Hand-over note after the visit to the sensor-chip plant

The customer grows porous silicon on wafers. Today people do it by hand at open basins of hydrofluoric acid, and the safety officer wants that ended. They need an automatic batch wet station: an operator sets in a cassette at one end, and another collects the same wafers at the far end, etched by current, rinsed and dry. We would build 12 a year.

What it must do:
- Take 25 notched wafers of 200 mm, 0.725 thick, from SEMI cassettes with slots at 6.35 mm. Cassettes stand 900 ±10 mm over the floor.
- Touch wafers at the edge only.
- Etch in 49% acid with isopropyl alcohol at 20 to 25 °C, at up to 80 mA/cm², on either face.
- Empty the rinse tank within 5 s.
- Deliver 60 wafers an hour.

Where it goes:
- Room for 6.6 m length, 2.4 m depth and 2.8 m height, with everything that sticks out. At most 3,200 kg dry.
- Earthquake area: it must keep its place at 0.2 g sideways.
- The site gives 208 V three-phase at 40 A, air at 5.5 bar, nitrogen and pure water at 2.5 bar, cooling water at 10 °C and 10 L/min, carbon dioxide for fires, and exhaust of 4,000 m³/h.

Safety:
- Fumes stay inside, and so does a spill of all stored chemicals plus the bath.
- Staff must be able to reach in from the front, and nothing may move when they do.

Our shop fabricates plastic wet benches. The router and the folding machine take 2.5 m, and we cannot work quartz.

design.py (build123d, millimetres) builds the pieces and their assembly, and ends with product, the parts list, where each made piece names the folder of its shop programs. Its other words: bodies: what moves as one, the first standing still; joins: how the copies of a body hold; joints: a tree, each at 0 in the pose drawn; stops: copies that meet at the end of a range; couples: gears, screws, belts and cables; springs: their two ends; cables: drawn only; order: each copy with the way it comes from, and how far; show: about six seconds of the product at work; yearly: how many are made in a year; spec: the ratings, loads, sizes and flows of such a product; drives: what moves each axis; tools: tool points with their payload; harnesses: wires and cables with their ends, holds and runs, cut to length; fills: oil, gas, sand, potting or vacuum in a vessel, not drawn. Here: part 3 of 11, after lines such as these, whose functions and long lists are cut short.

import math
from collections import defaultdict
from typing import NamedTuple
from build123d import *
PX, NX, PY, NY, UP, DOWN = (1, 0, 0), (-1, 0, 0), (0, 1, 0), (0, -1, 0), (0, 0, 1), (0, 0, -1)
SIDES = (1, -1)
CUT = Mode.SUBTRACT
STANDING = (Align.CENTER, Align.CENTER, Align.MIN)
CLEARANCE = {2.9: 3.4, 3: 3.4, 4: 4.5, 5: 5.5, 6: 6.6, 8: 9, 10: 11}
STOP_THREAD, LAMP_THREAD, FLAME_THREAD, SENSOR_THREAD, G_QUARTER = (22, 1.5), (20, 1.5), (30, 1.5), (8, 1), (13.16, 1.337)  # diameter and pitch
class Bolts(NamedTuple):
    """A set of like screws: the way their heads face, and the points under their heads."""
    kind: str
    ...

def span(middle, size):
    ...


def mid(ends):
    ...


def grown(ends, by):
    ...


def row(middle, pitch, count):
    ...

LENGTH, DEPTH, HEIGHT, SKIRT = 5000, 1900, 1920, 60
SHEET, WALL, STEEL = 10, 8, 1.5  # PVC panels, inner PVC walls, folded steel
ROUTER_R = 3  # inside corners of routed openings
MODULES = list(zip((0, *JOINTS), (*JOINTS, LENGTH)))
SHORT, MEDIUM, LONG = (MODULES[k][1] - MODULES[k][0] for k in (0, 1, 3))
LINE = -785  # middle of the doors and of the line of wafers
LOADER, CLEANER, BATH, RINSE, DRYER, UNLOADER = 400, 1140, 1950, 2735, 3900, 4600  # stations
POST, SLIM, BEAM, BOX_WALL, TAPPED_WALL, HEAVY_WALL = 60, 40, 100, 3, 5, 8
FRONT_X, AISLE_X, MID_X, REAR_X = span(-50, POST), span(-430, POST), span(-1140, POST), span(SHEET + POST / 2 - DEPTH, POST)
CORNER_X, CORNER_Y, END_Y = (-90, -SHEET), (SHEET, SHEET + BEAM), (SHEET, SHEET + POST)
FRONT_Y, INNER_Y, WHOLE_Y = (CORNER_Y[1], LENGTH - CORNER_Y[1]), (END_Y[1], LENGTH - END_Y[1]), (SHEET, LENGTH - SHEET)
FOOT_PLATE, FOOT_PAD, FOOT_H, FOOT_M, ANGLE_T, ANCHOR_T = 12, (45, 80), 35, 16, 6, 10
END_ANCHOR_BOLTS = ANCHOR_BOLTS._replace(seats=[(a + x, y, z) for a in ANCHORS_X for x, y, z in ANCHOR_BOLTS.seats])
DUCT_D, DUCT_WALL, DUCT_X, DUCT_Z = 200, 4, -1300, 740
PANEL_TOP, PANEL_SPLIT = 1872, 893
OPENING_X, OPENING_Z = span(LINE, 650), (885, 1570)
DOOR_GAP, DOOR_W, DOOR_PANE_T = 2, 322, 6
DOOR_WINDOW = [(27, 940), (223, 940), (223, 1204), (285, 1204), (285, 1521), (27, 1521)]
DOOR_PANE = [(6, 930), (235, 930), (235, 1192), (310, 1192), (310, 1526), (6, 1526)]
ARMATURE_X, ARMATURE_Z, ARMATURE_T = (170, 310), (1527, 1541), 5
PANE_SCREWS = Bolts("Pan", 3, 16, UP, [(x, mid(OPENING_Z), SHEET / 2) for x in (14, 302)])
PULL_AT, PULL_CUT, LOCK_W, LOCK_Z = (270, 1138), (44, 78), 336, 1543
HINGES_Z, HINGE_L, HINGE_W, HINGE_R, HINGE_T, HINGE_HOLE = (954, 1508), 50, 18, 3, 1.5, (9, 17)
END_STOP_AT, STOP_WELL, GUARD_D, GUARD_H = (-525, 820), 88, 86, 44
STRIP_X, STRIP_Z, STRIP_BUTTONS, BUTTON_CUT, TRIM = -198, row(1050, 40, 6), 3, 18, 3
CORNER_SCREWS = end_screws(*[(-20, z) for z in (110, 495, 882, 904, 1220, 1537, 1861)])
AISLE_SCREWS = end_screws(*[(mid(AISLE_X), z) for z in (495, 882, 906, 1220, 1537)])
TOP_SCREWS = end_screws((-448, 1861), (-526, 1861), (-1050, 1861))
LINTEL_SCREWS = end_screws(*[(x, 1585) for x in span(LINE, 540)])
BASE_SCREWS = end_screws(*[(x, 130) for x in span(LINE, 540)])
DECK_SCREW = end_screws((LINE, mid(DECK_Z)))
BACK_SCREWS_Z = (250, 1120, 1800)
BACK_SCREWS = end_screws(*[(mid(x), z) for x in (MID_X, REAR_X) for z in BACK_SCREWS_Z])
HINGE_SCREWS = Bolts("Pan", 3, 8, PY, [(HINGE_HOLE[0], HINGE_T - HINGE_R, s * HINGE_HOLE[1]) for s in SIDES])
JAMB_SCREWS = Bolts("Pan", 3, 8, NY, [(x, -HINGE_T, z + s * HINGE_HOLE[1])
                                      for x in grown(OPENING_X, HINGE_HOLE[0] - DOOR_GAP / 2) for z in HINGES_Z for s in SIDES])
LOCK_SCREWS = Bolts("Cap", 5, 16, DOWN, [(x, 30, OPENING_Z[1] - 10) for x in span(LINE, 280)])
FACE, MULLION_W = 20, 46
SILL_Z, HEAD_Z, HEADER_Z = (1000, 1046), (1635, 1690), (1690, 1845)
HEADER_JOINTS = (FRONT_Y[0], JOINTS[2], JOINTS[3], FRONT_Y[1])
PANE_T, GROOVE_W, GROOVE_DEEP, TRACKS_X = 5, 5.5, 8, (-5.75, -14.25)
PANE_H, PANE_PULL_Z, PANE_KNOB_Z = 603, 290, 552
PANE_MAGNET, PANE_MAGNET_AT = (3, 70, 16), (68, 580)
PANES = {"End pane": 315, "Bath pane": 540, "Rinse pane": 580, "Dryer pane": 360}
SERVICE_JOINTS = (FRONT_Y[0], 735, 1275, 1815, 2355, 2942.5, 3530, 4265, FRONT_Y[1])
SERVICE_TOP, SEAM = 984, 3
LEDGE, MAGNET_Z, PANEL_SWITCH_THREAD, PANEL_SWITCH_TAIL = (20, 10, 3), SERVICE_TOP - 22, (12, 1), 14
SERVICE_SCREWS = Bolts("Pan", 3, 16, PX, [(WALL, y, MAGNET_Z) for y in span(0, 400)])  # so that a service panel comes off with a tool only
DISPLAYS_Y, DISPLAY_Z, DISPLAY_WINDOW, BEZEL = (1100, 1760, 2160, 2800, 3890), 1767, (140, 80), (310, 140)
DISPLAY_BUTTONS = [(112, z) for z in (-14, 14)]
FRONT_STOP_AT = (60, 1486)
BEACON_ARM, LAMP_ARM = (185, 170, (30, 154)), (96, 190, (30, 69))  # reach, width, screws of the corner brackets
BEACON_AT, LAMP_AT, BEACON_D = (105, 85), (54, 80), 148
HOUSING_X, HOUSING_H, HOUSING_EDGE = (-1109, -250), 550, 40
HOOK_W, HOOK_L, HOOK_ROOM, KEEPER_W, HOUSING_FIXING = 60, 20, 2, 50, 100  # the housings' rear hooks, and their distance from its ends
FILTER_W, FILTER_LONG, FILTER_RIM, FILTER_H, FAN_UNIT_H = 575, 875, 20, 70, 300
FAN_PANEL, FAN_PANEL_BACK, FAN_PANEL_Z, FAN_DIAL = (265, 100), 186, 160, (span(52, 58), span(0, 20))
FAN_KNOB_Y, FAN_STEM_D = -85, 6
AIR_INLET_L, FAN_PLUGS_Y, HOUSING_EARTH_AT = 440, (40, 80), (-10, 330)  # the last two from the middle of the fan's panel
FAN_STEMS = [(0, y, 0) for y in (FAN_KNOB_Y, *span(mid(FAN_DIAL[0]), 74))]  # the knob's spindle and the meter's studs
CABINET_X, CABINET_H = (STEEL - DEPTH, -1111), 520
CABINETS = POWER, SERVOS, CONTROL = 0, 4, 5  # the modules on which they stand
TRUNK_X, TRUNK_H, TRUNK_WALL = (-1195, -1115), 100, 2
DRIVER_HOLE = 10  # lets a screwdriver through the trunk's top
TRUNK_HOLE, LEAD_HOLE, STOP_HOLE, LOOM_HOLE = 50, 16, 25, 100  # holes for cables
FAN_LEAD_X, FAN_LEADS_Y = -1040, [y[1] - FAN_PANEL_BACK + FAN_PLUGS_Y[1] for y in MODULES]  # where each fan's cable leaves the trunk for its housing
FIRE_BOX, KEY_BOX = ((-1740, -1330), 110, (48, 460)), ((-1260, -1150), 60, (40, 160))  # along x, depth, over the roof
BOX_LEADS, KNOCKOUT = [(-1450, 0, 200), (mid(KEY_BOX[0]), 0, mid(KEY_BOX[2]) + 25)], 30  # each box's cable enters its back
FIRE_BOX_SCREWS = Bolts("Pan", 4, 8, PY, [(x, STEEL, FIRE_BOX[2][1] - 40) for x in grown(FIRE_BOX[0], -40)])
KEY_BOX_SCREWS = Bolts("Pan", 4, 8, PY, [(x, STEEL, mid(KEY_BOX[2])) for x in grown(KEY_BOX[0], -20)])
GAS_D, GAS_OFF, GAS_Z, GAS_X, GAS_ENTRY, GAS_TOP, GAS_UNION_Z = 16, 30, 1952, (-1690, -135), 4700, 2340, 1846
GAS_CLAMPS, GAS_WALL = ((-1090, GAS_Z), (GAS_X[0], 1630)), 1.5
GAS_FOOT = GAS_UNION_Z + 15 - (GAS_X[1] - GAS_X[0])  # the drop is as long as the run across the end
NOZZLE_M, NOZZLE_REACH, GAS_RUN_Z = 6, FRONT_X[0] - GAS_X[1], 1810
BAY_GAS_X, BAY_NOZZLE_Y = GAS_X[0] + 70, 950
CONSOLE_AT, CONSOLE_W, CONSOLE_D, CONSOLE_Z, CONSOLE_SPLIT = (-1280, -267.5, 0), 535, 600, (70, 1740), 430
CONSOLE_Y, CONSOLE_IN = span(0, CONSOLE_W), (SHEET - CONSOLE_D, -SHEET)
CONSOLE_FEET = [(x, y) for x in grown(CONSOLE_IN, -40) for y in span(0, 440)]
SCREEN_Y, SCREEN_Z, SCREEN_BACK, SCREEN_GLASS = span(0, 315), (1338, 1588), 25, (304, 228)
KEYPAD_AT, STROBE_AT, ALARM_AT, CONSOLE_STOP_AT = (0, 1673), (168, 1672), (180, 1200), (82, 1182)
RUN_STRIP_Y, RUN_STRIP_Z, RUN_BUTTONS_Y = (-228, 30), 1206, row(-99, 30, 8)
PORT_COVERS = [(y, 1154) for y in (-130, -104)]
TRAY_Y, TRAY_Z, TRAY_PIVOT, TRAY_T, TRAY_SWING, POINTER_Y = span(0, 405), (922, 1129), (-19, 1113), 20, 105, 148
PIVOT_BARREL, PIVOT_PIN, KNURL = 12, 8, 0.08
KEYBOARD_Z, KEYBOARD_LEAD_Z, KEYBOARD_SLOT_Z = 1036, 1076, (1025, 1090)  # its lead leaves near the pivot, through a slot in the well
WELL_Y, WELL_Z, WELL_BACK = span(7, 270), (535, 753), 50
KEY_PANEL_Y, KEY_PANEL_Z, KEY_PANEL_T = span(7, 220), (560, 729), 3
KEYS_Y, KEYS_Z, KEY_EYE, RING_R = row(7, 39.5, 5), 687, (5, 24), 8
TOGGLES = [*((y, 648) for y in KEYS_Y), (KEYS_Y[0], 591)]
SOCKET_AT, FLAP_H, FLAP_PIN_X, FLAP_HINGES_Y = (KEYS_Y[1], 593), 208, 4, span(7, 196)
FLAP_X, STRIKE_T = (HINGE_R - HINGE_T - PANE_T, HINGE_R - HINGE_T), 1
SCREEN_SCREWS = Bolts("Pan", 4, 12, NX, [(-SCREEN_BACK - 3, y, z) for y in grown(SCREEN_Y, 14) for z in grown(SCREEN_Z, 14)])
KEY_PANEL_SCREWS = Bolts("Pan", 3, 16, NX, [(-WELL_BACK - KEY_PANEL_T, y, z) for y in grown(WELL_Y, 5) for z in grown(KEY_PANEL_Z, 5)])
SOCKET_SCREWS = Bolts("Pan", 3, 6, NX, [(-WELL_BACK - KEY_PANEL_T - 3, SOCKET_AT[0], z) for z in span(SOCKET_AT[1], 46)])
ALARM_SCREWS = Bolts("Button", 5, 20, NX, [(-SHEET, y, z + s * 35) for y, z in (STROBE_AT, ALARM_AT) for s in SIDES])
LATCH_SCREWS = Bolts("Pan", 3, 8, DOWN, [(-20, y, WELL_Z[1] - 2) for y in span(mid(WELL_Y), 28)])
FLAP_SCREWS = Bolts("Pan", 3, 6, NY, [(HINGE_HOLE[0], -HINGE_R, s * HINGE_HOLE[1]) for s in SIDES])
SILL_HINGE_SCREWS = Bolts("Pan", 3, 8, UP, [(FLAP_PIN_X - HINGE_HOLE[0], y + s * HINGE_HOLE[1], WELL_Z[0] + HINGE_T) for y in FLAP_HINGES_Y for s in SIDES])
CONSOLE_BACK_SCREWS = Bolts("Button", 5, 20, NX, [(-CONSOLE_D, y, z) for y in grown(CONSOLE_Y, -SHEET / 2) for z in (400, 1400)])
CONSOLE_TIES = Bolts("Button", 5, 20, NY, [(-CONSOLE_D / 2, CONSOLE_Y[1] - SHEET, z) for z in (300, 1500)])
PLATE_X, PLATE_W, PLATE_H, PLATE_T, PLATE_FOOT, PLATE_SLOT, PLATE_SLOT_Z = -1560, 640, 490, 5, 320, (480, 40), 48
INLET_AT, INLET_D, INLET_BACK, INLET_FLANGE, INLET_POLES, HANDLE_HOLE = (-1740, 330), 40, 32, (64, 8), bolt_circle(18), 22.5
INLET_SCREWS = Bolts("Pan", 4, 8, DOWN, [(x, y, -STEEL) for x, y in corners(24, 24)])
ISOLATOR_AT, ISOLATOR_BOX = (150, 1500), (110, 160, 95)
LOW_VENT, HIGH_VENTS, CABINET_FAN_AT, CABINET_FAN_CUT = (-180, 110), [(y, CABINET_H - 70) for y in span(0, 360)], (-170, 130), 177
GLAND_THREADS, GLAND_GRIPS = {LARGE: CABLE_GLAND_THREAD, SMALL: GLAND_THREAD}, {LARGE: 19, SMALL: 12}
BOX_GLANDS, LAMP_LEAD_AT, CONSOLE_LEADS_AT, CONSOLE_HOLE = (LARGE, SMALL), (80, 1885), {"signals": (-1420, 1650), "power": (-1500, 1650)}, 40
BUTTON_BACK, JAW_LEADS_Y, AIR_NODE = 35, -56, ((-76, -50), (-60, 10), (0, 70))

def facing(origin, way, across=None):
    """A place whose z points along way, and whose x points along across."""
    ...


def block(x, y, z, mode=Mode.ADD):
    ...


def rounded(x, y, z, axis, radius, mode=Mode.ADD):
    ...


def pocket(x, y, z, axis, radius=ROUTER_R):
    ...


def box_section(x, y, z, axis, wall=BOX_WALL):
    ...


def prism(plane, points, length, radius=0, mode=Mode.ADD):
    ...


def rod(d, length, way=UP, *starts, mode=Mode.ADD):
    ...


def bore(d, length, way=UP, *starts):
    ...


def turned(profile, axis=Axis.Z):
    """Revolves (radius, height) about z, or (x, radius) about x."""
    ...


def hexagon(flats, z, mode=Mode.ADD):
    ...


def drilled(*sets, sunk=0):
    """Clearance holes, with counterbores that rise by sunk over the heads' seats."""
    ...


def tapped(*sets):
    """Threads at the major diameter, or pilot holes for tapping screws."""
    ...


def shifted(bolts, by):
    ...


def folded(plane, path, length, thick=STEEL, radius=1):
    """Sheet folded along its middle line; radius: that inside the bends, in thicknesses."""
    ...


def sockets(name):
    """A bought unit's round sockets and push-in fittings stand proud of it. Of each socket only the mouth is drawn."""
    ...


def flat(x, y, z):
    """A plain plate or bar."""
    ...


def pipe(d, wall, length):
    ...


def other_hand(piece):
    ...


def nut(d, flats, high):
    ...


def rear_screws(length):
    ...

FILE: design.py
# ================================================================ end walls and doors
def make_upper_end_panel():
    with BuildPart() as panel:
        block((OPENING_X[1], -SHEET), (0, SHEET), (PANEL_SPLIT, PANEL_TOP))
        drilled(CORNER_SCREWS, AISLE_SCREWS, TOP_SCREWS)
        tapped(JAMB_SCREWS._replace(length=SHEET))
        bore(BUTTON_CUT, SHEET, PY, *[(STRIP_X, 0, z) for z in STRIP_Z[:STRIP_BUTTONS]])
    return panel.part


def make_lower_end_panel():
    with BuildPart() as panel:
        block((OPENING_X[1], -SHEET), (0, SHEET), (SKIRT, PANEL_SPLIT - 0.5))
        drilled(CORNER_SCREWS, AISLE_SCREWS, END_ANCHOR_BOLTS)
    return panel.part


def make_over_door_panel():
    with BuildPart() as panel:
        block(OPENING_X, (0, SHEET), (OPENING_Z[1], PANEL_TOP))
        drilled(TOP_SCREWS, LINTEL_SCREWS)
    return panel.part


def make_under_door_panel():
    with BuildPart() as panel:
        block((OPENING_X[0], OPENING_X[1] - DOOR_GAP), (0, SHEET), (SKIRT, OPENING_Z[0]))
        pocket(span(END_STOP_AT[0], STOP_WELL), (0, SHEET), span(END_STOP_AT[1], STOP_WELL), "Y")
        drilled(BASE_SCREWS, DECK_SCREW, END_ANCHOR_BOLTS)
    return panel.part


def rear_end_panel(*screws):
    with BuildPart() as panel:
        block((-DEPTH, OPENING_X[0]), (0, SHEET), (SKIRT, PANEL_TOP))
        drilled(BACK_SCREWS)
        tapped(JAMB_SCREWS._replace(length=SHEET), *screws)
    return panel.part


def make_loader_rear_panel():
    with BuildPart() as panel:
        add(rear_end_panel(shifted(CONSOLE_TIES, CONSOLE_AT)))
        bore(CONSOLE_HOLE, SHEET, PY, *[(x, 0, z) for x, z in CONSOLE_LEADS_AT.values()])
    return panel.part


def make_unloader_rear_panel():
    with BuildPart() as panel:
        add(rear_end_panel())
        bore(24, SHEET, PY, (BAY_GAS_X, 0, GAS_FOOT - 15))
    return panel.part


def make_end_fascia():
    return flat((-DEPTH, -SHEET), (0, SHEET), (PANEL_TOP + 1, HEIGHT))


def make_door():
    """Drawn from its hinge edge; the same leaf serves left and right."""
    with BuildPart() as door:
        top, notch = OPENING_Z[1] - 4, DOOR_W - LOCK_W / 2
        with BuildSketch() as leaf:
            Polygon((0, OPENING_Z[0] + 3), (DOOR_W, OPENING_Z[0] + 3), (DOOR_W, LOCK_Z - 2), (notch - 1, LOCK_Z - 2), (notch - 1, top), (0, top), align=None)
            fillet(leaf.vertices().sort_by_distance((notch, LOCK_Z, 0))[0], ROUTER_R)
        extrude(amount=SHEET / 2, both=True)
        prism(Plane.XY.offset(-SHEET / 2), DOOR_WINDOW, SHEET, ROUTER_R, CUT)
        pocket(span(PULL_AT[0], PULL_CUT[0]), span(PULL_AT[1], PULL_CUT[1]), span(0, SHEET), "Z")
        bore(3, SHEET, UP, *[(HINGE_HOLE[0] - DOOR_GAP / 2, z + s * HINGE_HOLE[1], -SHEET / 2) for z in HINGES_Z for s in SIDES])
        drilled(PANE_SCREWS)
    return door.part


def make_door_pane():
    with BuildPart() as pane:
        prism(Plane.XY.offset(-DOOR_PANE_T / 2), DOOR_PANE, DOOR_PANE_T, ROUTER_R)
        tapped(PANE_SCREWS)
    return pane.part


def make_door_armature():
    """Magnetic stainless steel, for the lock to draw."""
    with BuildPart() as armature:
        rounded(ARMATURE_X, ARMATURE_Z, span(0, ARMATURE_T), "Z", 3)
    return armature.part


def make_flush_pull():
    with BuildPart() as pull:
        rounded(span(0, PULL_CUT[0] + 10), span(0, PULL_CUT[1] + 10), (0, 2), "Z", 3)
        rounded(span(0, PULL_CUT[0]), span(0, PULL_CUT[1]), (-SHEET - 4, 0), "Z", ROUTER_R)
        block(span(0, PULL_CUT[0] + 1), span(0, 20), (-SHEET - 1.5, -SHEET))  # barbs
        pocket(span(0, PULL_CUT[0] - 3), span(0, PULL_CUT[1] - 3), (-SHEET - 2.5, 0), "Z", 2)
        pocket(span(0, 24), span(0, 62), (0, 2), "Z")
    return pull.part


def hinge_leaf(knuckles, pin):
    """The pin lies along z, the leaf along +x; it seats toward -y."""
    with BuildPart() as leaf:
        block((HINGE_R + 0.2, HINGE_W), (-HINGE_R, HINGE_T - HINGE_R), span(0, HINGE_L))
        for z in knuckles:
            rod(2 * HINGE_R, z[1] - z[0], UP, (0, 0, z[0]))
            block((0, HINGE_W), (-HINGE_R, HINGE_T - HINGE_R), z)
        rod(3 if pin else 3.1, HINGE_L, UP, (0, 0, -HINGE_L / 2), mode=Mode.ADD if pin else CUT)
        drilled(HINGE_SCREWS)
    return leaf.part


def make_hinge_fixed_leaf():
    return hinge_leaf([(-HINGE_L / 2, -10.1), (10.1, HINGE_L / 2)], pin=True)


def make_hinge_moving_leaf():
    return hinge_leaf([(-10, 10)], pin=False)


def make_door_lock():
    with BuildPart() as lock:
        poles, low = SHEET + ARMATURE_T, ARMATURE_Z[0] + 1
        prism(Plane.YZ.offset(-LOCK_W / 2), [(2, LOCK_Z), (poles, LOCK_Z), (poles, low), (44, low), (44, OPENING_Z[1]), (2, OPENING_Z[1])], LOCK_W)
        drilled(shifted(LOCK_SCREWS, (-LINE, 0, 0)), sunk=OPENING_Z[1] - low)
        sockets("Door lock")
    return lock.part


def make_stop_well():
    """Sinks a stop button's guard flush with its panel."""
    with BuildPart() as well:
        block(span(0, 100), span(0, 100), (-40, 0))
        pocket(span(0, STOP_WELL), span(0, STOP_WELL), (-32, 0), "Z", 6)
        bore(STOP_THREAD[0], 40, DOWN)
    return well.part


def make_stop_guard():
    with BuildPart() as guard:
        r = GUARD_D / 2
        turned([(11.2, 0), (r, 0), (r, GUARD_H), (r - 7, GUARD_H), (r - 11, 3), (11.2, 3)])
        fillet(guard.edges().group_by(Axis.Z)[-1], 2.5)
    return guard.part


def make_stop_button_body():
    with BuildPart() as body:
        turned([(0, -45), (10, -45), (10, -10), (11, -10), (11, 3), (15, 3), (15, 14), (9, 14), (9, 6), (0, 6)])
    return body.part


def make_stop_button_head():
    with BuildPart() as head:
        turned([(0, 11), (9, 11), (9, 23), (22, 23), (22, 41), (0, 41)])
        fillet(head.edges().group_by(Axis.Z)[-1], 8)
    return head.part


def make_button_strip():
    with BuildPart() as strip:
        rounded(span(0, 42), span(0, 236), (0, TRIM), "Z", 4)
        places = [z - mid((STRIP_Z[0], STRIP_Z[-1])) for z in STRIP_Z]
        bore(BUTTON_CUT + 1, TRIM, UP, *[(0, at, 0) for at in places[:STRIP_BUTTONS]])
        for at in places[STRIP_BUTTONS:]:  # blanks for three more buttons
            rounded(span(0, 24), span(at, 24), (TRIM, TRIM + 2), "Z", 1.5)
    return strip.part

def square_button(grip, lens, contacts=True):
    """Snaps into a round hole; the panel's face lies on z = 0."""
    with BuildPart() as button:
        rounded(span(0, 24), span(0, 24), (0, 2), "Z", 1.5)
        rounded(span(0, 19), span(0, 19), (2, 2 + lens), "Z", 1.5)
        r = BUTTON_CUT / 2
        turned([(r - 1.2, 0), (r, 0), (r, -grip), (r + 0.4, -grip), (r - 0.4, -grip - 4), (r - 1.2, -grip - 4)])
        if contacts:
            rod(BUTTON_CUT - 5, BUTTON_BACK, DOWN)
    return button.part


def make_green_button():
    return square_button(SHEET + TRIM, 2)


def make_dark_button():
    return square_button(SHEET + TRIM, 2)


def make_port_cap():
    return square_button(SHEET, 0.5, contacts=False)


# ================================================================ window side
def make_corner_cover():
    with BuildPart() as cover:
        block(span(0, SHEET), (0, CORNER_Y[1]), (SKIRT, HEIGHT))
        bore(STOP_THREAD[0], SHEET, PX, (-SHEET / 2, *FRONT_STOP_AT))
        bore(10, SHEET, PX, (-SHEET / 2, *LAMP_LEAD_AT))
    return cover.part


def make_sill_track():
    with BuildPart() as track:
        block((-FACE, 0), FRONT_Y, SILL_Z)
        for x in TRACKS_X:
            block(span(x, GROOVE_W), FRONT_Y, (SILL_Z[1] - GROOVE_DEEP, SILL_Z[1]), CUT)
    return track.part


def make_head_track():
    with BuildPart() as track:
        block((-FACE, 0), FRONT_Y, HEAD_Z)
        for x in TRACKS_X:
            block(span(x, GROOVE_W), FRONT_Y, (HEAD_Z[0], HEAD_Z[0] + 2 * GROOVE_DEEP), CUT)  # deep enough to lift a pane out
        block((-3, 0), FRONT_Y, span(1666, 8), CUT)
    return track.part


def make_mullion():
    return flat((-FACE, 0), span(0, MULLION_W), (SILL_Z[1], HEAD_Z[0]))


def make_front_fascia():
    return flat((-FACE, 0), FRONT_Y, (HEADER_Z[1], HEIGHT))


def display_openings(x, y, z, button=BUTTON_CUT):
    pocket(x, span(y, DISPLAY_WINDOW[0]), span(z, DISPLAY_WINDOW[1]), "X")
    bore(button, x[1] - x[0], PX, *[(x[0], y + a, z + b) for a, b in DISPLAY_BUTTONS])


def header(number):
    with BuildPart() as panel:
        y = HEADER_JOINTS[number:number + 2]
        block((-FACE, SHEET - FACE), y, HEADER_Z)
        for at in DISPLAYS_Y:
            if y[0] < at < y[1]:
                display_openings((-FACE, SHEET - FACE), at, DISPLAY_Z)
    return panel.part


def make_bath_header():
    return header(0)


def make_rinse_header():
    return header(1)


def make_dryer_header():
    return header(2)


def make_display_bezel():
    with BuildPart() as bezel:
        block((0, TRIM), span(0, BEZEL[0]), span(0, BEZEL[1]))
        display_openings((0, TRIM), 0, 0, BUTTON_CUT + 1)
    return bezel.part


def make_station_panel():
    """Its flange is bonded behind the header; its face stands in the window."""
    with BuildPart() as panel:
        block((-25, 0), span(0, DISPLAY_WINDOW[0] + 24), span(0, DISPLAY_WINDOW[1] + 24))
        rounded((0, 5), span(0, DISPLAY_WINDOW[0] - 1), span(0, DISPLAY_WINDOW[1] - 1), "X", ROUTER_R)
        keys(5, row(0, 26, 4), row(0, 16, 4), (22, 13), 1.5)
        sockets("Station panel")
    return panel.part


def keys(x, columns, rows, key, high):
    with Locations(*[(x + high / 2, y, z) for y in columns for z in rows]):
        Box(high, *key)


def sliding_pane(width):
    """Drawn from the edge that shuts on a mullion; pull and knob sit in through holes, so it serves either hand."""
    with BuildPart() as pane:
        block(span(0, PANE_T), (0, width), (0, PANE_H))
        pocket(span(0, PANE_T), span(35, 14), span(PANE_PULL_Z, 50), "X", 6)
        bore(5, PANE_T, PX, (-PANE_T / 2, width - 14, PANE_KNOB_Z))
    return pane.part


def make_end_pane():
    return sliding_pane(PANES["End pane"])


def make_bath_pane():
    return sliding_pane(PANES["Bath pane"])


def make_pane_magnet():
    with BuildPart() as magnet:
        thick, wide, high = PANE_MAGNET
        rounded((0, thick), span(0, wide), span(0, high), "X", 2)
    return magnet.part


def make_pane_switch():
    """Hangs on the back of the head track, behind the magnet of a shut pane."""
    with BuildPart() as switch:
        rounded((-14, 0), span(0, PANE_MAGNET[1]), (-8, 42), "X", 3)
        sockets("Pane switch")
    return switch.part


def make_rinse_pane():
    return sliding_pane(PANES["Rinse pane"])


def make_dryer_pane():
    return sliding_pane(PANES["Dryer pane"])


def make_pane_pull():
    with BuildPart() as pull:
        rounded(span(0, PANE_T), span(0, 13.9), span(0, 49.9), "X", 6)
        pocket((1 - PANE_T / 2, PANE_T), span(0, 11), span(0, 46), "X", 5)
    return pull.part


def make_pane_knob():
    with BuildPart() as knob:
        turned([(0, -4.5), (2.5, -4.5), (2.5, 0), (6, 0), (6, 9), (0, 9)])
        fillet(knob.edges().group_by(Axis.Z)[-1], 2.5)
    return knob.part


def service_panel(number):
    with BuildPart() as panel:
        block((0, WALL), span(0, SERVICE_JOINTS[number + 1] - SERVICE_JOINTS[number] - SEAM), (SKIRT, SERVICE_TOP))
        pocket((0, 3), span(0, 306), span(MAGNET_Z, 20), "X")
        drilled(SERVICE_SCREWS)
    return panel.part


def make_end_service_panel():
    return service_panel(0)


def make_bath_service_panel():
    return service_panel(1)


def make_rinse_service_panel():
    return service_panel(4)


def make_dryer_service_panel():
    return service_panel(6)


def make_panel_switch():
    """Screwed through the sill rail from behind, and sold with its lock nut; its contacts open when the panel's magnet leaves."""
    with BuildPart() as switch:
        rod(PANEL_SWITCH_THREAD[0], POST - 1 + PANEL_SWITCH_TAIL, DOWN, (0, 0, PANEL_SWITCH_TAIL))
        hexagon(17, (0, 4))
        block(span(0, 12), span(0, 24), (PANEL_SWITCH_TAIL, PANEL_SWITCH_TAIL + 12))
        sockets("Panel switch")
    return switch.part


def make_panel_magnet():
    return flat((0, 3), span(0, 300), span(0, 20))


def rear_panel(length):
    with BuildPart() as panel:
        block((-SHEET, 0), span(0, length - SEAM), (SKIRT, HEIGHT))
        drilled(rear_screws(length))
    return panel.part


def make_short_rear_panel():
    with BuildPart() as panel:  # butts on the end wall
        block((-SHEET, 0), (SHEET - SHORT / 2, (SHORT - SEAM) / 2), (SKIRT, HEIGHT))
        drilled(rear_screws(SHORT))
    return panel.part


def make_isolator_panel():
    with BuildPart() as panel:
        add(make_short_rear_panel())
        bore(HANDLE_HOLE, SHEET, NX, (0, *ISOLATOR_AT))
    return panel.part


def make_dryer_rear_panel():
    return rear_panel(SHORT)


def make_bath_rear_panel():
    return rear_panel(MEDIUM)


def make_rinse_rear_panel():
    return rear_panel(LONG)


def arm_outline(reach):
    return [(0, PANEL_TOP + 1), (reach - 34, PANEL_TOP + 1), (reach, HEIGHT - 18), (reach, HEIGHT), (0, HEIGHT)]


def arm_screws(arm):
    return Bolts("Pan", 4, 12, NY, [(x, 0, 1898) for x in arm[2]])


def corner_bracket(arm, lamp):
    with BuildPart() as bracket:
        prism(Plane.XZ.offset(-arm[1]), arm_outline(arm[0]), arm[1] - TRIM)
        bore(LAMP_THREAD[0], 41, DOWN, (*lamp, HEIGHT))
        bore(10, lamp[0], PX, (0, *LAMP_LEAD_AT))
        tapped(arm_screws(arm))
    return bracket.part


def bracket_cheek(arm):
    with BuildPart() as cheek:
        prism(Plane.XZ.offset(-TRIM), arm_outline(arm[0]), TRIM)
        drilled(arm_screws(arm))
    return cheek.part


def make_lamp_bracket():
    return corner_bracket(LAMP_ARM, LAMP_AT)


def make_lamp_cheek():
    return bracket_cheek(LAMP_ARM)


def make_beacon_bracket():
    return other_hand(corner_bracket(BEACON_ARM, BEACON_AT))


def make_beacon_cheek():
    return other_hand(bracket_cheek(BEACON_ARM))


def make_beacon_base():
    with BuildPart() as base:
        r = BEACON_D / 2
        turned([(0, -15), (10, -15), (10, 0), (r, 0), (r, 118), (20, 118), (20, 135), (6, 135), (6, 328), (0, 328)])
        rod(BEACON_D + 2, 14, UP, (0, 0, 328))  # the cap, on its tie rod
        fillet(base.edges().sort_by(Axis.Z)[-1], 6)
        for z in (150, 255):  # the two reflectors
            turned([(5, z), (42, z + 50), (40, z + 52), (5, z + 6)])
        for z in (12, 21):  # the buzzer's slots
            for start in (80, 200, 320):
                with BuildSketch(Plane.XZ.rotated((0, 0, start))):
                    with Locations((r, z)):
                        Rectangle(6, 4)
                revolve(axis=Axis.Z, revolution_arc=70, mode=CUT)
    return base.part


def make_beacon_amber_lens():
    return pipe(BEACON_D, 3, 105)


def make_beacon_red_lens():
    return pipe(BEACON_D, 3, 105)


def make_lamp_pole():
    with BuildPart() as pole:
        turned([(0, -15), (10, -15), (10, 0), (17, 0), (17, 10), (13, 10), (13, 80), (18, 84), (18, 96), (28, 100), (28, 160), (0, 160)])
    return pole.part


def make_lamp_green_lens():
    return pipe(56, 2, 45)


def make_lamp_red_lens():
    with BuildPart() as lens:
        turned([(26, 0), (28, 0), (28, 48), (24, 52), (0, 52), (0, 48), (26, 48)])
    return lens.part


# ================================================================ roof (datum: the top of the roof at the middle of a module)
def housing_fixings(length):
    """At each of these y a housing is hooked in behind and screwed down in front."""
    return grown(span(0, length), -HOUSING_FIXING)


def housing_screws(length):
    return Bolts("Pan", 4, 12, UP, [(HOUSING_X[1] + 14, y, STEEL) for y in housing_fixings(length)])


def hook_notches():
    for y in housing_fixings(SHORT):
        block((CABINET_X[1] - HOOK_L, CABINET_X[1]), span(y, HOOK_W + 4), (0, HOOK_ROOM), CUT)


def fan_panel_screws(length):
    y = length / 2 - FAN_PANEL_BACK
    return Bolts("Tapping", 2.9, 6.5, PX, [(HOUSING_X[1] + 2, a, z) for a in row(y, 118, 3) for z in span(FAN_PANEL_Z, 80)])


CABINET_SCREWS = Bolts("Cap", 5, 25, UP, [(mid(REAR_X), y, STEEL + PLATE_T) for y in span(0, PLATE_W - 20)])  # into the rear top rail
CABINET_FRONT_SCREW = Bolts("Button", 5, 20, UP, [(mid(MID_X), 0, STEEL)])  # through the roof into the middle top rail
TRUNK_SCREWS = Bolts("Tapping", 2.9, 6.5, UP, [(mid(TRUNK_X), y, CABINET_H + TRUNK_WALL) for y in span(0, SHORT - 200)])  # bite in the cabinet's steel top
CABINET_COVER_SCREWS = Bolts("Tapping", 2.9, 6.5, NX, [(-DEPTH, y, z) for y in span(0, SHORT - 30) for z in span(CABINET_H / 2, 400)])


def roof_plate(length, filter_length, y=None, duct=None):
    with BuildPart() as plate:
        block((REAR_X[0], -FACE), y or span(0, length), (-SHEET, 0))
        pocket(span(mid(HOUSING_X), FILTER_W - 2 * FILTER_RIM), span(0, filter_length - 2 * FILTER_RIM), (-SHEET, 0), "Z")
        tapped(housing_screws(length))
        if duct is None:
            drilled(CABINET_SCREWS, CABINET_FRONT_SCREW)
            bore(LOOM_HOLE, SHEET, DOWN, (DUCT_X, 0, 0))  # cables come down here
        else:
            bore(DUCT_D, SHEET, DOWN, (DUCT_X, duct, 0))
    return plate.part


def make_loader_roof():
    return roof_plate(SHORT, FILTER_W, (SHEET - SHORT / 2, SHORT / 2))


def make_unloader_roof():
    with BuildPart() as plate:
        add(roof_plate(SHORT, FILTER_W, (-SHORT / 2, SHORT / 2 - SHEET)))
        bore(20, SHEET, DOWN, (GAS_X[1], GAS_ENTRY - mid(MODULES[5]), 0))
    return plate.part


def make_dryer_roof():
    return roof_plate(SHORT, FILTER_W)


def make_bath_roof():
    return roof_plate(MEDIUM, FILTER_W, duct=0)


def make_rinse_roof():
    return roof_plate(LONG, FILTER_LONG, duct=RINSE - mid(MODULES[3]))


def filter_unit(length):
    """Filter panel, plenum, inlet guard and fan wheel."""
    with BuildPart() as unit:
        block(span(0, FILTER_W), span(0, length), (0, FAN_UNIT_H - 15))
        rod(272, FAN_UNIT_H)
        block(span(0, FILTER_W - 2 * FILTER_RIM), span(0, length - 2 * FILTER_RIM), (0, 10), CUT)
        block(span(0, FILTER_W - 3), span(0, length - 3), (FILTER_H, FAN_UNIT_H - 17), CUT)
        bore(232, 20, DOWN, (0, 0, FAN_UNIT_H))
        with Locations((0, 0, FAN_UNIT_H - 3)), GridLocations(1, 29, 1, 7):
            Box(242, 3, 3)
        block(span(0, FILTER_W - 2), span(0, 60), (100, 104))
        turned([(0, 100), (45, 100), (45, 150), (155, 150), (155, 153), (45, 153), (45, 190), (0, 190)])
        with BuildSketch(Plane.XY.offset(152)):
            with PolarLocations(120, 7):
                Rectangle(80, 2.5, rotation=55)
        extrude(amount=120)
    return unit.part


def make_fan_filter_unit():
    return filter_unit(FILTER_W)


def make_long_fan_filter_unit():
    return filter_unit(FILTER_LONG)


def make_housing_end():
    with BuildPart() as end:
        a, b = span(0, HOUSING_X[1] - HOUSING_X[0] - STEEL)
        folded(Plane.XY, [(a, HOUSING_EDGE), (a, STEEL / 2), (b, STEEL / 2), (b, HOUSING_EDGE)], HOUSING_H)
    return end.part


def housing_wrap(length):
    with BuildPart() as wrap:
        (a, b), low, top = grown(HOUSING_X, -STEEL / 2), STEEL / 2, HOUSING_H - STEEL / 2
        skirt = length - 2 * HOUSING_EDGE - 2
        folded(Plane.XZ.offset(-skirt / 2), [(a, 0), (a, top), (b, top), (b, low), (b + 25, low)], skirt)
        block(grown(HOUSING_X, -4), span(0, length - 2 * STEEL), span(top, STEEL))
        for y in housing_fixings(length):  # hooks between bend reliefs
            block(span(a, STEEL), span(y, HOOK_W + 4), (0, 4 * STEEL), CUT)
            folded(Plane.XZ.offset(-y - HOOK_W / 2), [(a, 4 * STEEL), (a, low), (a - HOOK_L, low)], HOOK_W)
        with BuildSketch(Plane.XY.offset(HOUSING_H)):  # air inlet
            with Locations((mid(HOUSING_X), 0)), GridLocations(140, 1, 4, 1):
                RectangleRounded(120, AIR_INLET_L, 10)
        extrude(amount=-STEEL, mode=CUT)
        bore(TRUNK_HOLE, STEEL, DOWN, (FAN_LEAD_X, length / 2 - FAN_PANEL_BACK + FAN_PLUGS_Y[1], HOUSING_H))  # for the cable's bush
        pocket(span(b, STEEL), span(length / 2 - FAN_PANEL_BACK, 220), span(FAN_PANEL_Z, 60), "X")
        tapped(fan_panel_screws(length))
        drilled(housing_screws(length))
    return wrap.part


def make_short_housing():
    return housing_wrap(SHORT)


def make_medium_housing():
    return housing_wrap(MEDIUM)


def make_long_housing():
    return housing_wrap(LONG)


def make_housing_keeper():
    """Takes the hooks of the three housings that have no cabinet behind them."""
    with BuildPart() as keeper:
        front, y = CABINET_X[1], grown((MODULES[POWER][1], MODULES[SERVOS][0]), -HOUSING_EDGE)
        block((front - KEEPER_W, front), y, (0, SHEET))
        block((front - HOOK_L, front), y, (0, HOOK_ROOM), CUT)
    return keeper.part


def make_fan_panel():
    with BuildPart() as panel:
        block((0, 2), span(0, FAN_PANEL[0]), span(0, FAN_PANEL[1]))
        bore(FAN_STEM_D, 2, PX, *FAN_STEMS)
        block((2, 10), *FAN_DIAL)
        with Locations(*[(10, y, 3) for y in row(mid(FAN_DIAL[0]), 10, 6)]):
            Box(0.6, 0.8, 8, mode=CUT)
        drilled(shifted(fan_panel_screws(2 * FAN_PANEL_BACK), (-HOUSING_X[1], 0, -FAN_PANEL_Z)))
    return panel.part


def make_fan_controller():
    """Its case lies behind the panel, its knob and its meter's bezel before it."""
    with BuildPart() as controller:
        block((-50, 0), span(0, 210), span(0, 50))
        rod(FAN_STEM_D, 2, PX, *FAN_STEMS)
        rod(36, 10, PX, (2, FAN_KNOB_Y, 0))
        rounded((12, 26), span(FAN_KNOB_Y, 10), span(0, 34), "X", 3)
        rounded((2, 10), span(mid(FAN_DIAL[0]), 88), span(0, 34), "X", 2)
        block((2, 10), *FAN_DIAL, CUT)
        sockets("Fan controller")
    return controller.part


def make_fan_lamp():
    with BuildPart() as lamp:
        rod(28, 18, PX, (2, -37, 0))
        fillet(lamp.edges().sort_by(Axis.X)[-1], 9)
    return lamp.part


def make_cabinet_shell():
    with BuildPart() as shell:
        front, top = CABINET_X[1] - STEEL / 2, CABINET_H - STEEL / 2
        folded(Plane.XZ.offset(STEEL - SHORT / 2), [(front, 0), (front, top), (CABINET_X[0] + 4, top)], SHORT - 2 * STEEL)
        tapped(TRUNK_SCREWS)
        hook_notches()
        bore(TRUNK_HOLE + 10, STEEL, DOWN, (mid(TRUNK_X), 0, CABINET_H))  # clears the trunk's bush
    return shell.part


def make_cabinet_floor():
    with BuildPart() as floor:
        block((CABINET_X[0] + 4, CABINET_X[1] - STEEL), span(0, SHORT - 2 * STEEL), (0, STEEL))
        drilled(CABINET_SCREWS, CABINET_FRONT_SCREW)
        hook_notches()
        bore(LOOM_HOLE + 10, STEEL, UP, (DUCT_X, 0, 0))  # its edge stands back behind the roof's
    return floor.part


def cabinet_side(*screws):
    with BuildPart() as end:
        rear = CABINET_X[0] + STEEL / 2
        folded(Plane.XY, [(rear, 28), (rear, STEEL / 2), (CABINET_X[1], STEEL / 2)], CABINET_H)
        drilled(*screws)
        tapped(shifted(CABINET_COVER_SCREWS, (0, SHORT / 2, 0)))
    return end.part


def make_cabinet_end():
    return cabinet_side()


def make_fire_panel_end():
    with BuildPart() as end:
        add(cabinet_side(FIRE_BOX_SCREWS, KEY_BOX_SCREWS))
        for kind, at in zip(BOX_GLANDS, BOX_LEADS):
            bore(GLAND_THREADS[kind][0] + 0.5, STEEL, PY, at)
    return end.part


def make_inlet_end():
    with BuildPart() as end:
        add(other_hand(cabinet_side()))
        bore(INLET_D + 0.5, STEEL, NY, (INLET_AT[0], 0, INLET_AT[1]))
        bore(CLEARANCE[INLET_SCREWS.d], STEEL, NY, *[(INLET_AT[0] + x, 0, INLET_AT[1] + y) for x, y, z in INLET_SCREWS.seats])
    return end.part


def vented_cover(*vents):
    with BuildPart() as cover:
        rounded((-DEPTH, CABINET_X[0]), span(0, SHORT - SEAM), (2, CABINET_H), "X", 2)
        with BuildSketch(Plane.YZ.offset(-DEPTH)):
            with Locations(*vents), GridLocations(1, 14, 1, 6):
                SlotOverall(200, 6)
        extrude(amount=STEEL, mode=CUT)
        drilled(CABINET_COVER_SCREWS)
    return cover.part


def make_cabinet_cover():
    return vented_cover(LOW_VENT, HIGH_VENTS[1])


def make_fan_cover():
    with BuildPart() as cover:
        add(vented_cover(*HIGH_VENTS))
        block((-DEPTH, CABINET_X[0]), span(CABINET_FAN_AT[0], CABINET_FAN_CUT), span(CABINET_FAN_AT[1], CABINET_FAN_CUT), CUT)
    return cover.part


def make_cable_trunk():
    with BuildPart() as trunk:
        box_section(TRUNK_X, (TRUNK_WALL, LENGTH - TRUNK_WALL), (0, TRUNK_H), "Y", TRUNK_WALL)
        bore(TRUNK_HOLE, TRUNK_WALL, UP, *[(mid(TRUNK_X), mid(MODULES[k]), 0) for k in CABINETS])
        bore(LEAD_HOLE, TRUNK_WALL, NX, *[(TRUNK_X[1], y, TRUNK_H / 2) for y in FAN_LEADS_Y])
        for k in CABINETS:
            screws = shifted(TRUNK_SCREWS, (0, mid(MODULES[k]), -CABINET_H))
            drilled(screws)
            bore(DRIVER_HOLE, TRUNK_H, UP, *screws.seats)
    return trunk.part


def make_trunk_cap():
    with BuildPart() as cap:
        rounded(TRUNK_X, (0, TRUNK_WALL), (0, TRUNK_H), "Y", 2 * TRUNK_WALL)
    return cap.part


def wall_box(size, screws, k):
    x, deep, z = size
    with BuildPart() as box:
        rounded(grown(x, -2), (12 - deep, 0), grown(z, -2), "Y", 3)
        rounded(x, (-deep, 12 - deep), z, "Y", 4)  # its door
        rod(20, 6, NY, (x[0] + 25, -deep, mid(z)))  # and lock
        bore(GLAND_THREADS[BOX_GLANDS[k]][0], KNOCKOUT, NY, BOX_LEADS[k])
        tapped(screws)
    return box.part


def make_fire_panel():
    with BuildPart() as panel:
        add(wall_box(FIRE_BOX, FIRE_BOX_SCREWS, 0))
        add(make_fire_panel_window(), mode=CUT)
    return panel.part


def make_fire_panel_window():
    with BuildPart() as window:
        x, face, z = grown(FIRE_BOX[0], -60), -FIRE_BOX[1], (265, 420)
        block(x, (face, face + 2), z)
        block(grown(x, 5), (face + 2, face + 4), grown(z, 5))
    return window.part


def make_release_box():
    return wall_box(KEY_BOX, KEY_BOX_SCREWS, 1)


def tube_fitting(*ways):
    """Compression fitting: each tube bottoms 15 from the middle."""
    with BuildPart() as fitting:
        Box(22, 22, 22)
        for way in ways:
            with BuildSketch(Plane(origin=Vector(way) * 20, z_dir=way)):
                RegularPolygon(13.5, 6, major_radius=False)
            extrude(amount=16)
            rod(20, 20, way)
        for way in ways:
            bore(GAS_D, 21, way, Vector(way) * 15)
            bore(12, 21, way, Vector(way) * -6)
    return fitting.part


def make_gas_elbow():
    return tube_fitting(NX, NY)


def make_gas_tee():
    return tube_fitting(PX, UP, DOWN)


def make_gas_union():
    return tube_fitting(UP, DOWN)


def make_gas_nipple():
    return pipe(GAS_D, GAS_WALL, GAS_Z - GAS_UNION_Z - 30)


def make_gas_bulkhead():
    with BuildPart() as elbow:  # passes through the roof
        add(tube_fitting(PY))
        rod(20, GAS_Z - HEIGHT + 15, DOWN, (0, 0, -10))
        bore(12, 60, DOWN)
    return elbow.part


def make_gas_nozzle():
    """Its stud points to +x, its pipe comes from below, and its horn looks down at the bath."""
    with BuildPart() as nozzle:
        aim = (-1, 0, -1)
        add(tube_fitting(DOWN))
        rod(20, NOZZLE_REACH + 45, PX, (-45, 0, 0))
        rod(NOZZLE_M, 8, PX, (NOZZLE_REACH, 0, 0))
        with Locations(facing((-36, 0, 0), aim)):
            Cone(7, 22, 55, align=STANDING)
            Cone(2, 20, 55, align=STANDING, mode=CUT)
        bore(8, 40, NX)
        bore(12, 21, DOWN, (0, 0, 6))
    return nozzle.part


def make_gas_roof_pipe():
    return pipe(GAS_D, GAS_WALL, LENGTH + GAS_OFF - GAS_ENTRY - 30)


def make_gas_end_pipe():
    return pipe(GAS_D, GAS_WALL, GAS_X[1] - GAS_X[0] - 30)


def make_gas_riser():
    return pipe(GAS_D, GAS_WALL, GAS_TOP - GAS_Z - 30)


def make_pipe_clamp():
    """The pipe lies along x, the wall toward -y."""
    with BuildPart() as clamp:
        rounded(span(0, 30), (-GAS_OFF, 18), span(0, 42), "X", 3)
        bore(GAS_D, 30, PX, (-15, 0, 0))
    return clamp.part


# ================================================================ console
def make_console_face():
    with BuildPart() as face:
        x = (-SHEET, 0)
        block(x, CONSOLE_Y, (CONSOLE_SPLIT, CONSOLE_Z[1]))
        pocket(x, SCREEN_Y, SCREEN_Z, "X")
        pocket(x, TRAY_Y, TRAY_Z, "X")
        pocket(x, WELL_Y, (WELL_Z[0] - SHEET, WELL_Z[1]), "X")
        pocket(x, span(CONSOLE_STOP_AT[0], STOP_WELL), span(CONSOLE_STOP_AT[1], STOP_WELL), "X")
        bore(BUTTON_CUT, SHEET, NX, *[(0, y, RUN_STRIP_Z) for y in RUN_BUTTONS_Y], *[(0, *at) for at in (*PORT_COVERS, KEYPAD_AT, STROBE_AT, ALARM_AT)])
        drilled(ALARM_SCREWS)
    return face.part


def make_console_kick_panel():
    return flat((-SHEET, 0), CONSOLE_Y, (CONSOLE_Z[0], CONSOLE_SPLIT - 2))


def make_console_outer_side():
    with BuildPart() as side:
        block(CONSOLE_IN, (CONSOLE_Y[0], CONSOLE_Y[0] + SHEET), CONSOLE_Z)
        tapped(CONSOLE_BACK_SCREWS)
    return side.part


def make_console_inner_side():
    with BuildPart() as side:
        block(CONSOLE_IN, (CONSOLE_Y[1] - SHEET, CONSOLE_Y[1]), CONSOLE_Z)
        drilled(CONSOLE_TIES)
        bore(CONSOLE_HOLE, SHEET, NY, *[(x - CONSOLE_AT[0], CONSOLE_Y[1], z) for x, z in CONSOLE_LEADS_AT.values()])
        bore(12, SHEET, NY, *[(mid(REAR_X) - CONSOLE_AT[0], CONSOLE_Y[1], z) for z in BACK_SCREWS_Z[:2]])  # clear of the end wall's screw heads
        tapped(CONSOLE_BACK_SCREWS)
    return side.part


def make_console_top():
    return flat(CONSOLE_IN, grown(CONSOLE_Y, -SHEET), (CONSOLE_Z[1] - SHEET, CONSOLE_Z[1]))


def make_console_floor():
    with BuildPart() as floor:
        block(CONSOLE_IN, grown(CONSOLE_Y, -SHEET), (CONSOLE_Z[0], CONSOLE_Z[0] + 25))
        bore(FOOT_M, 25, UP, *[(x, y, CONSOLE_Z[0]) for x, y in CONSOLE_FEET])
    return floor.part


def make_console_back():
    with BuildPart() as panel:
        block((-CONSOLE_D, CONSOLE_IN[0]), CONSOLE_Y, CONSOLE_Z)
        with BuildSketch(Plane.YZ.offset(-CONSOLE_D)):  # the computer's air comes in below and leaves above
            with Locations(*[(0, z) for z in grown(CONSOLE_Z, -150)]), GridLocations(200, 20, 2, 6):
                SlotOverall(180, 8)
        extrude(amount=SHEET, mode=CUT)
        drilled(CONSOLE_BACK_SCREWS)
    return panel.part


def make_screen_frame():
    with BuildPart() as frame:
        block((-SCREEN_BACK, -SHEET), grown(SCREEN_Y, 24), grown(SCREEN_Z, 24))
        pocket((-SCREEN_BACK, -SHEET), SCREEN_Y, SCREEN_Z, "X")
        tapped(SCREEN_SCREWS._replace(length=16))
    return frame.part


def make_monitor():
    with BuildPart() as monitor:
        block((-SCREEN_BACK - 3, -SCREEN_BACK), grown(SCREEN_Y, 22), grown(SCREEN_Z, 22))
        block((-SCREEN_BACK - 45, -SCREEN_BACK), grown(SCREEN_Y, 5), grown(SCREEN_Z, 5))
        block((-SCREEN_BACK - 3, -SCREEN_BACK), span(0, SCREEN_GLASS[0] + 3), span(mid(SCREEN_Z), SCREEN_GLASS[1] + 3), CUT)
        block((-SCREEN_BACK - 3, -SCREEN_BACK - 1), span(0, SCREEN_GLASS[0]), span(mid(SCREEN_Z), SCREEN_GLASS[1]))
        drilled(SCREEN_SCREWS)
        sockets("Monitor")
    return monitor.part


def make_keypad():
    with BuildPart() as pad:
        rounded((0, 2), span(0, 137), span(0, 85), "X", 6)
        keys(2, row(0, 31, 4), row(0, 26, 3), (17, 15), 3)
    return pad.part


def alarm_case(wide, high, deep):
    with BuildPart() as case:
        rounded((0, deep), span(0, wide), span(0, high), "X", 10)
        fillet(case.edges().group_by(Axis.X)[-1], 5)
        bore(ALARM_SCREWS.d, 12, PX, (0, 0, -35), (0, 0, 35))
    return case.part


def make_strobe():
    with BuildPart() as strobe:
        add(alarm_case(120, 125, 25))
        with Locations(*[(25, 0, z) for z in row(-30, 8, 4)]):  # the horn's slots
            Box(4, 70, 3, mode=CUT)
    return strobe.part


def make_strobe_lens():
    with BuildPart() as lens:
        block((25, 50), span(0, 96), span(18, 30))
        fillet(lens.edges().group_by(Axis.X)[-1], 10)
    return lens.part


def make_pull_station():
    with BuildPart() as station:
        add(alarm_case(88, 120, 28))
        rod(14, 2, PX, (28, 0, 42))  # reset lock
        prism(Plane.YZ.offset(28), [(-28, 24), (-28, -6), (-8, -6), (-8, -28), (8, -28), (8, -6), (28, -6), (28, 24)], 6, 2)  # handle
    return station.part


def make_run_strip():
    with BuildPart() as strip:
        rounded((0, TRIM), RUN_STRIP_Y, span(RUN_STRIP_Z, 36), "X", 3)
        bore(BUTTON_CUT + 1, TRIM, PX, *[(0, y, RUN_STRIP_Z) for y in RUN_BUTTONS_Y])
    return strip.part


def make_tray_well():
    with BuildPart() as well:
        floor = TRAY_PIVOT[0] - TRAY_T / 2
        block((-40, -SHEET), grown(TRAY_Y, 15), (TRAY_Z[0] - SHEET, TRAY_Z[1] + 2))
        pocket((floor, -SHEET), TRAY_Y, (TRAY_Z[0], TRAY_Z[1] + 20), "X")
        pocket((floor - 7, -SHEET), TRAY_Y, (TRAY_PIVOT[1] - 25, TRAY_Z[1] + 20), "X")  # room for the tray's heel
        bore(PIVOT_BARREL, TRAY_Y[1] - TRAY_Y[0] + 30, PY, (TRAY_PIVOT[0], TRAY_Y[0] - 15, TRAY_PIVOT[1]))
        pocket((-40, -SHEET), span(0, 20), KEYBOARD_SLOT_Z, "X", 6)
    return well.part

def make_keyboard_tray():
    with BuildPart() as tray:
        y = grown(TRAY_Y, -3)
        block(span(TRAY_PIVOT[0], TRAY_T), y, (TRAY_Z[0] + 16, TRAY_PIVOT[1] + 11))
        for s, at in zip(SIDES, y):
            bore(PIVOT_PIN, 14, (0, s, 0), (TRAY_PIVOT[0], at, TRAY_PIVOT[1]))
        bore(20, 40, PX, (-40, 0, KEYBOARD_LEAD_Z))  # the keyboard's plug passes here
        pocket(span(TRAY_PIVOT[0], 12), span(0, 100), (TRAY_Z[0], TRAY_Z[0] + 26), "Z", 5)  # finger groove
    return tray.part


def make_tray_pivot_barrel():
    with BuildPart() as barrel:
        rod(PIVOT_BARREL + KNURL, 15, DOWN)
        bore(PIVOT_PIN + 0.1, 12, DOWN)
    return barrel.part


def make_tray_pivot_pin():
    with BuildPart() as pin:
        rod(PIVOT_PIN, 28, UP, (0, 0, -12))
        rod(PIVOT_PIN + KNURL, 13, UP, (0, 0, 3))
    return pin.part


def make_keyboard():
    with BuildPart() as board:
        rod(28, 6, PX, (0, POINTER_Y, 10))
        fillet(board.edges().sort_by(Axis.X)[-1], 4)
        rod(15, 4, PX, (0, POINTER_Y, -27), *[(0, y, -43) for y in span(POINTER_Y, 20)])
        rounded((0, 0.5), (0, POINTER_Y + 22), span(0, 104), "X", 3)
        rounded((0, 3), (-160, 124), span(0, 104), "X", 3)
        keys(3, row(-18, 18.5, 15), row(0, 16.5, 6), (15, 13), 3)
    return board.part


def make_key_well():
    with BuildPart() as well:
        block((-WELL_BACK, -SHEET), grown(WELL_Y, SHEET), grown(WELL_Z, SHEET))
        pocket((WALL - WELL_BACK, -SHEET), WELL_Y, WELL_Z, "X", 6)
        pocket((-WELL_BACK, -SHEET), KEY_PANEL_Y, KEY_PANEL_Z, "X", 5.5)
        block((-SHEET, 0), grown(WELL_Y, -ROUTER_R), (WELL_Z[0] - SHEET, WELL_Z[0]))  # the sill carries the flap's hinges
        tapped(KEY_PANEL_SCREWS, LATCH_SCREWS._replace(length=SHEET), SILL_HINGE_SCREWS._replace(length=SHEET))
    return well.part


def make_key_panel():
    with BuildPart() as panel:
        x = (-WELL_BACK - KEY_PANEL_T, -WELL_BACK)
        rounded(x, grown(WELL_Y, SHEET), grown(KEY_PANEL_Z, 12), "X", 2)
        bore(16.2, KEY_PANEL_T, PX, *[(x[0], y, KEYS_Z) for y in KEYS_Y])
        bore(6.2, KEY_PANEL_T, PX, *[(x[0], y, z) for y, z in TOGGLES])
        block(x, span(SOCKET_AT[0], 12.4), span(SOCKET_AT[1], 38.4), CUT)
        drilled(KEY_PANEL_SCREWS)
        tapped(SOCKET_SCREWS)
    return panel.part


def make_key_switch():
    with BuildPart() as switch:
        turned([(0, -30), (7.5, -30), (7.5, -10), (8, -10), (8, 0), (9, 0), (9, 8), (0, 8)])
        add(make_switch_key(), mode=CUT)
    return switch.part


def make_switch_key():
    """The lock's plug with its key in it."""
    with BuildPart() as key:
        rod(15, 6.5, UP, (0, 0, 2))
        rod(6, 14, DOWN, (0, 0, 2))
        block(span(0, 10), span(0, 7), (-18, -12))  # the cam
        prism(Plane.XZ.offset(-1), [(-3, 8), (3, 8), (3, 11), (9, 15), (9, 28), (-9, 28), (-9, 15), (-3, 11)], 2)
        bore(3, 2, PY, (KEY_EYE[0], -1, KEY_EYE[1]))
    return key.part


def make_key_ring():
    with BuildPart() as ring:
        Torus(RING_R, 0.6)
    return ring.part


def make_spare_key():
    with BuildPart() as key:
        prism(Plane.XZ.offset(-1), [(-4, -6), (6, -6), (9, -2.5), (20, -2.5), (22, 0), (20, 2.5), (9, 2.5), (6, 6), (-4, 6)], 2)
        bore(3, 2, PY, (0, -1, 0))
    return key.part


def make_cabinet_key():
    """A dimple key with a moulded bow."""
    with BuildPart() as key:
        prism(Plane.XZ.offset(-2), [(-4, -6), (2, -10), (20, -10), (24, -5), (24, 5), (20, 10), (2, 10), (-4, 6)], 4, radius=3)
        prism(Plane.XZ.offset(-1.2), [(24, -4), (52, -4), (55, 0), (52, 4), (24, 4)], 2.4)
        bore(4, 4, PY, (0, -2, 0))
        for s in SIDES:
            bore(3, 0.6, (0, -s, 0), *[(x, 1.2 * s, 0) for x in row(41, 4.5, 5)])
    return key.part


def make_key_switch_nut():
    return nut(16, 19, 4)


def make_toggle_switch():
    with BuildPart() as switch:
        block(span(0, 13), span(0, 8), (-12, -KEY_PANEL_T))
        rod(6, 9, UP, (0, 0, -KEY_PANEL_T))
        with Locations(Location((0, 0, 5), (0, 7, 0))):
            Cone(1, 1.5, 12, align=STANDING)
    return switch.part


def make_toggle_nut():
    return nut(6, 8, 2)


def make_pendant_socket():
    with BuildPart() as socket:
        block((-14, 3), span(0, 12), span(0, 38))
        block((-KEY_PANEL_T - 3, -KEY_PANEL_T), span(0, 12), span(0, 54))
        block((-4, 3), span(0, 7), span(0, 32), CUT)
        bore(CLEARANCE[3], 3, NX, (-KEY_PANEL_T, 0, -23), (-KEY_PANEL_T, 0, 23))
    return socket.part


def make_key_flap():
    """Drawn from the hinge line, hanging open."""
    with BuildPart() as flap:
        block(FLAP_X, grown(WELL_Y, -2), (-HINGE_R - 0.5 - FLAP_H, -HINGE_R - 0.5))
        bore(FLAP_SCREWS.d, PANE_T, PX, *[(FLAP_X[0], y + s * HINGE_HOLE[1], -HINGE_HOLE[0]) for y in FLAP_HINGES_Y for s in SIDES])
    return flap.part


def make_flap_strike():
    return flat((FLAP_X[1], FLAP_X[1] + STRIKE_T), span(mid(WELL_Y), 16), span(3 - FLAP_H, 12))
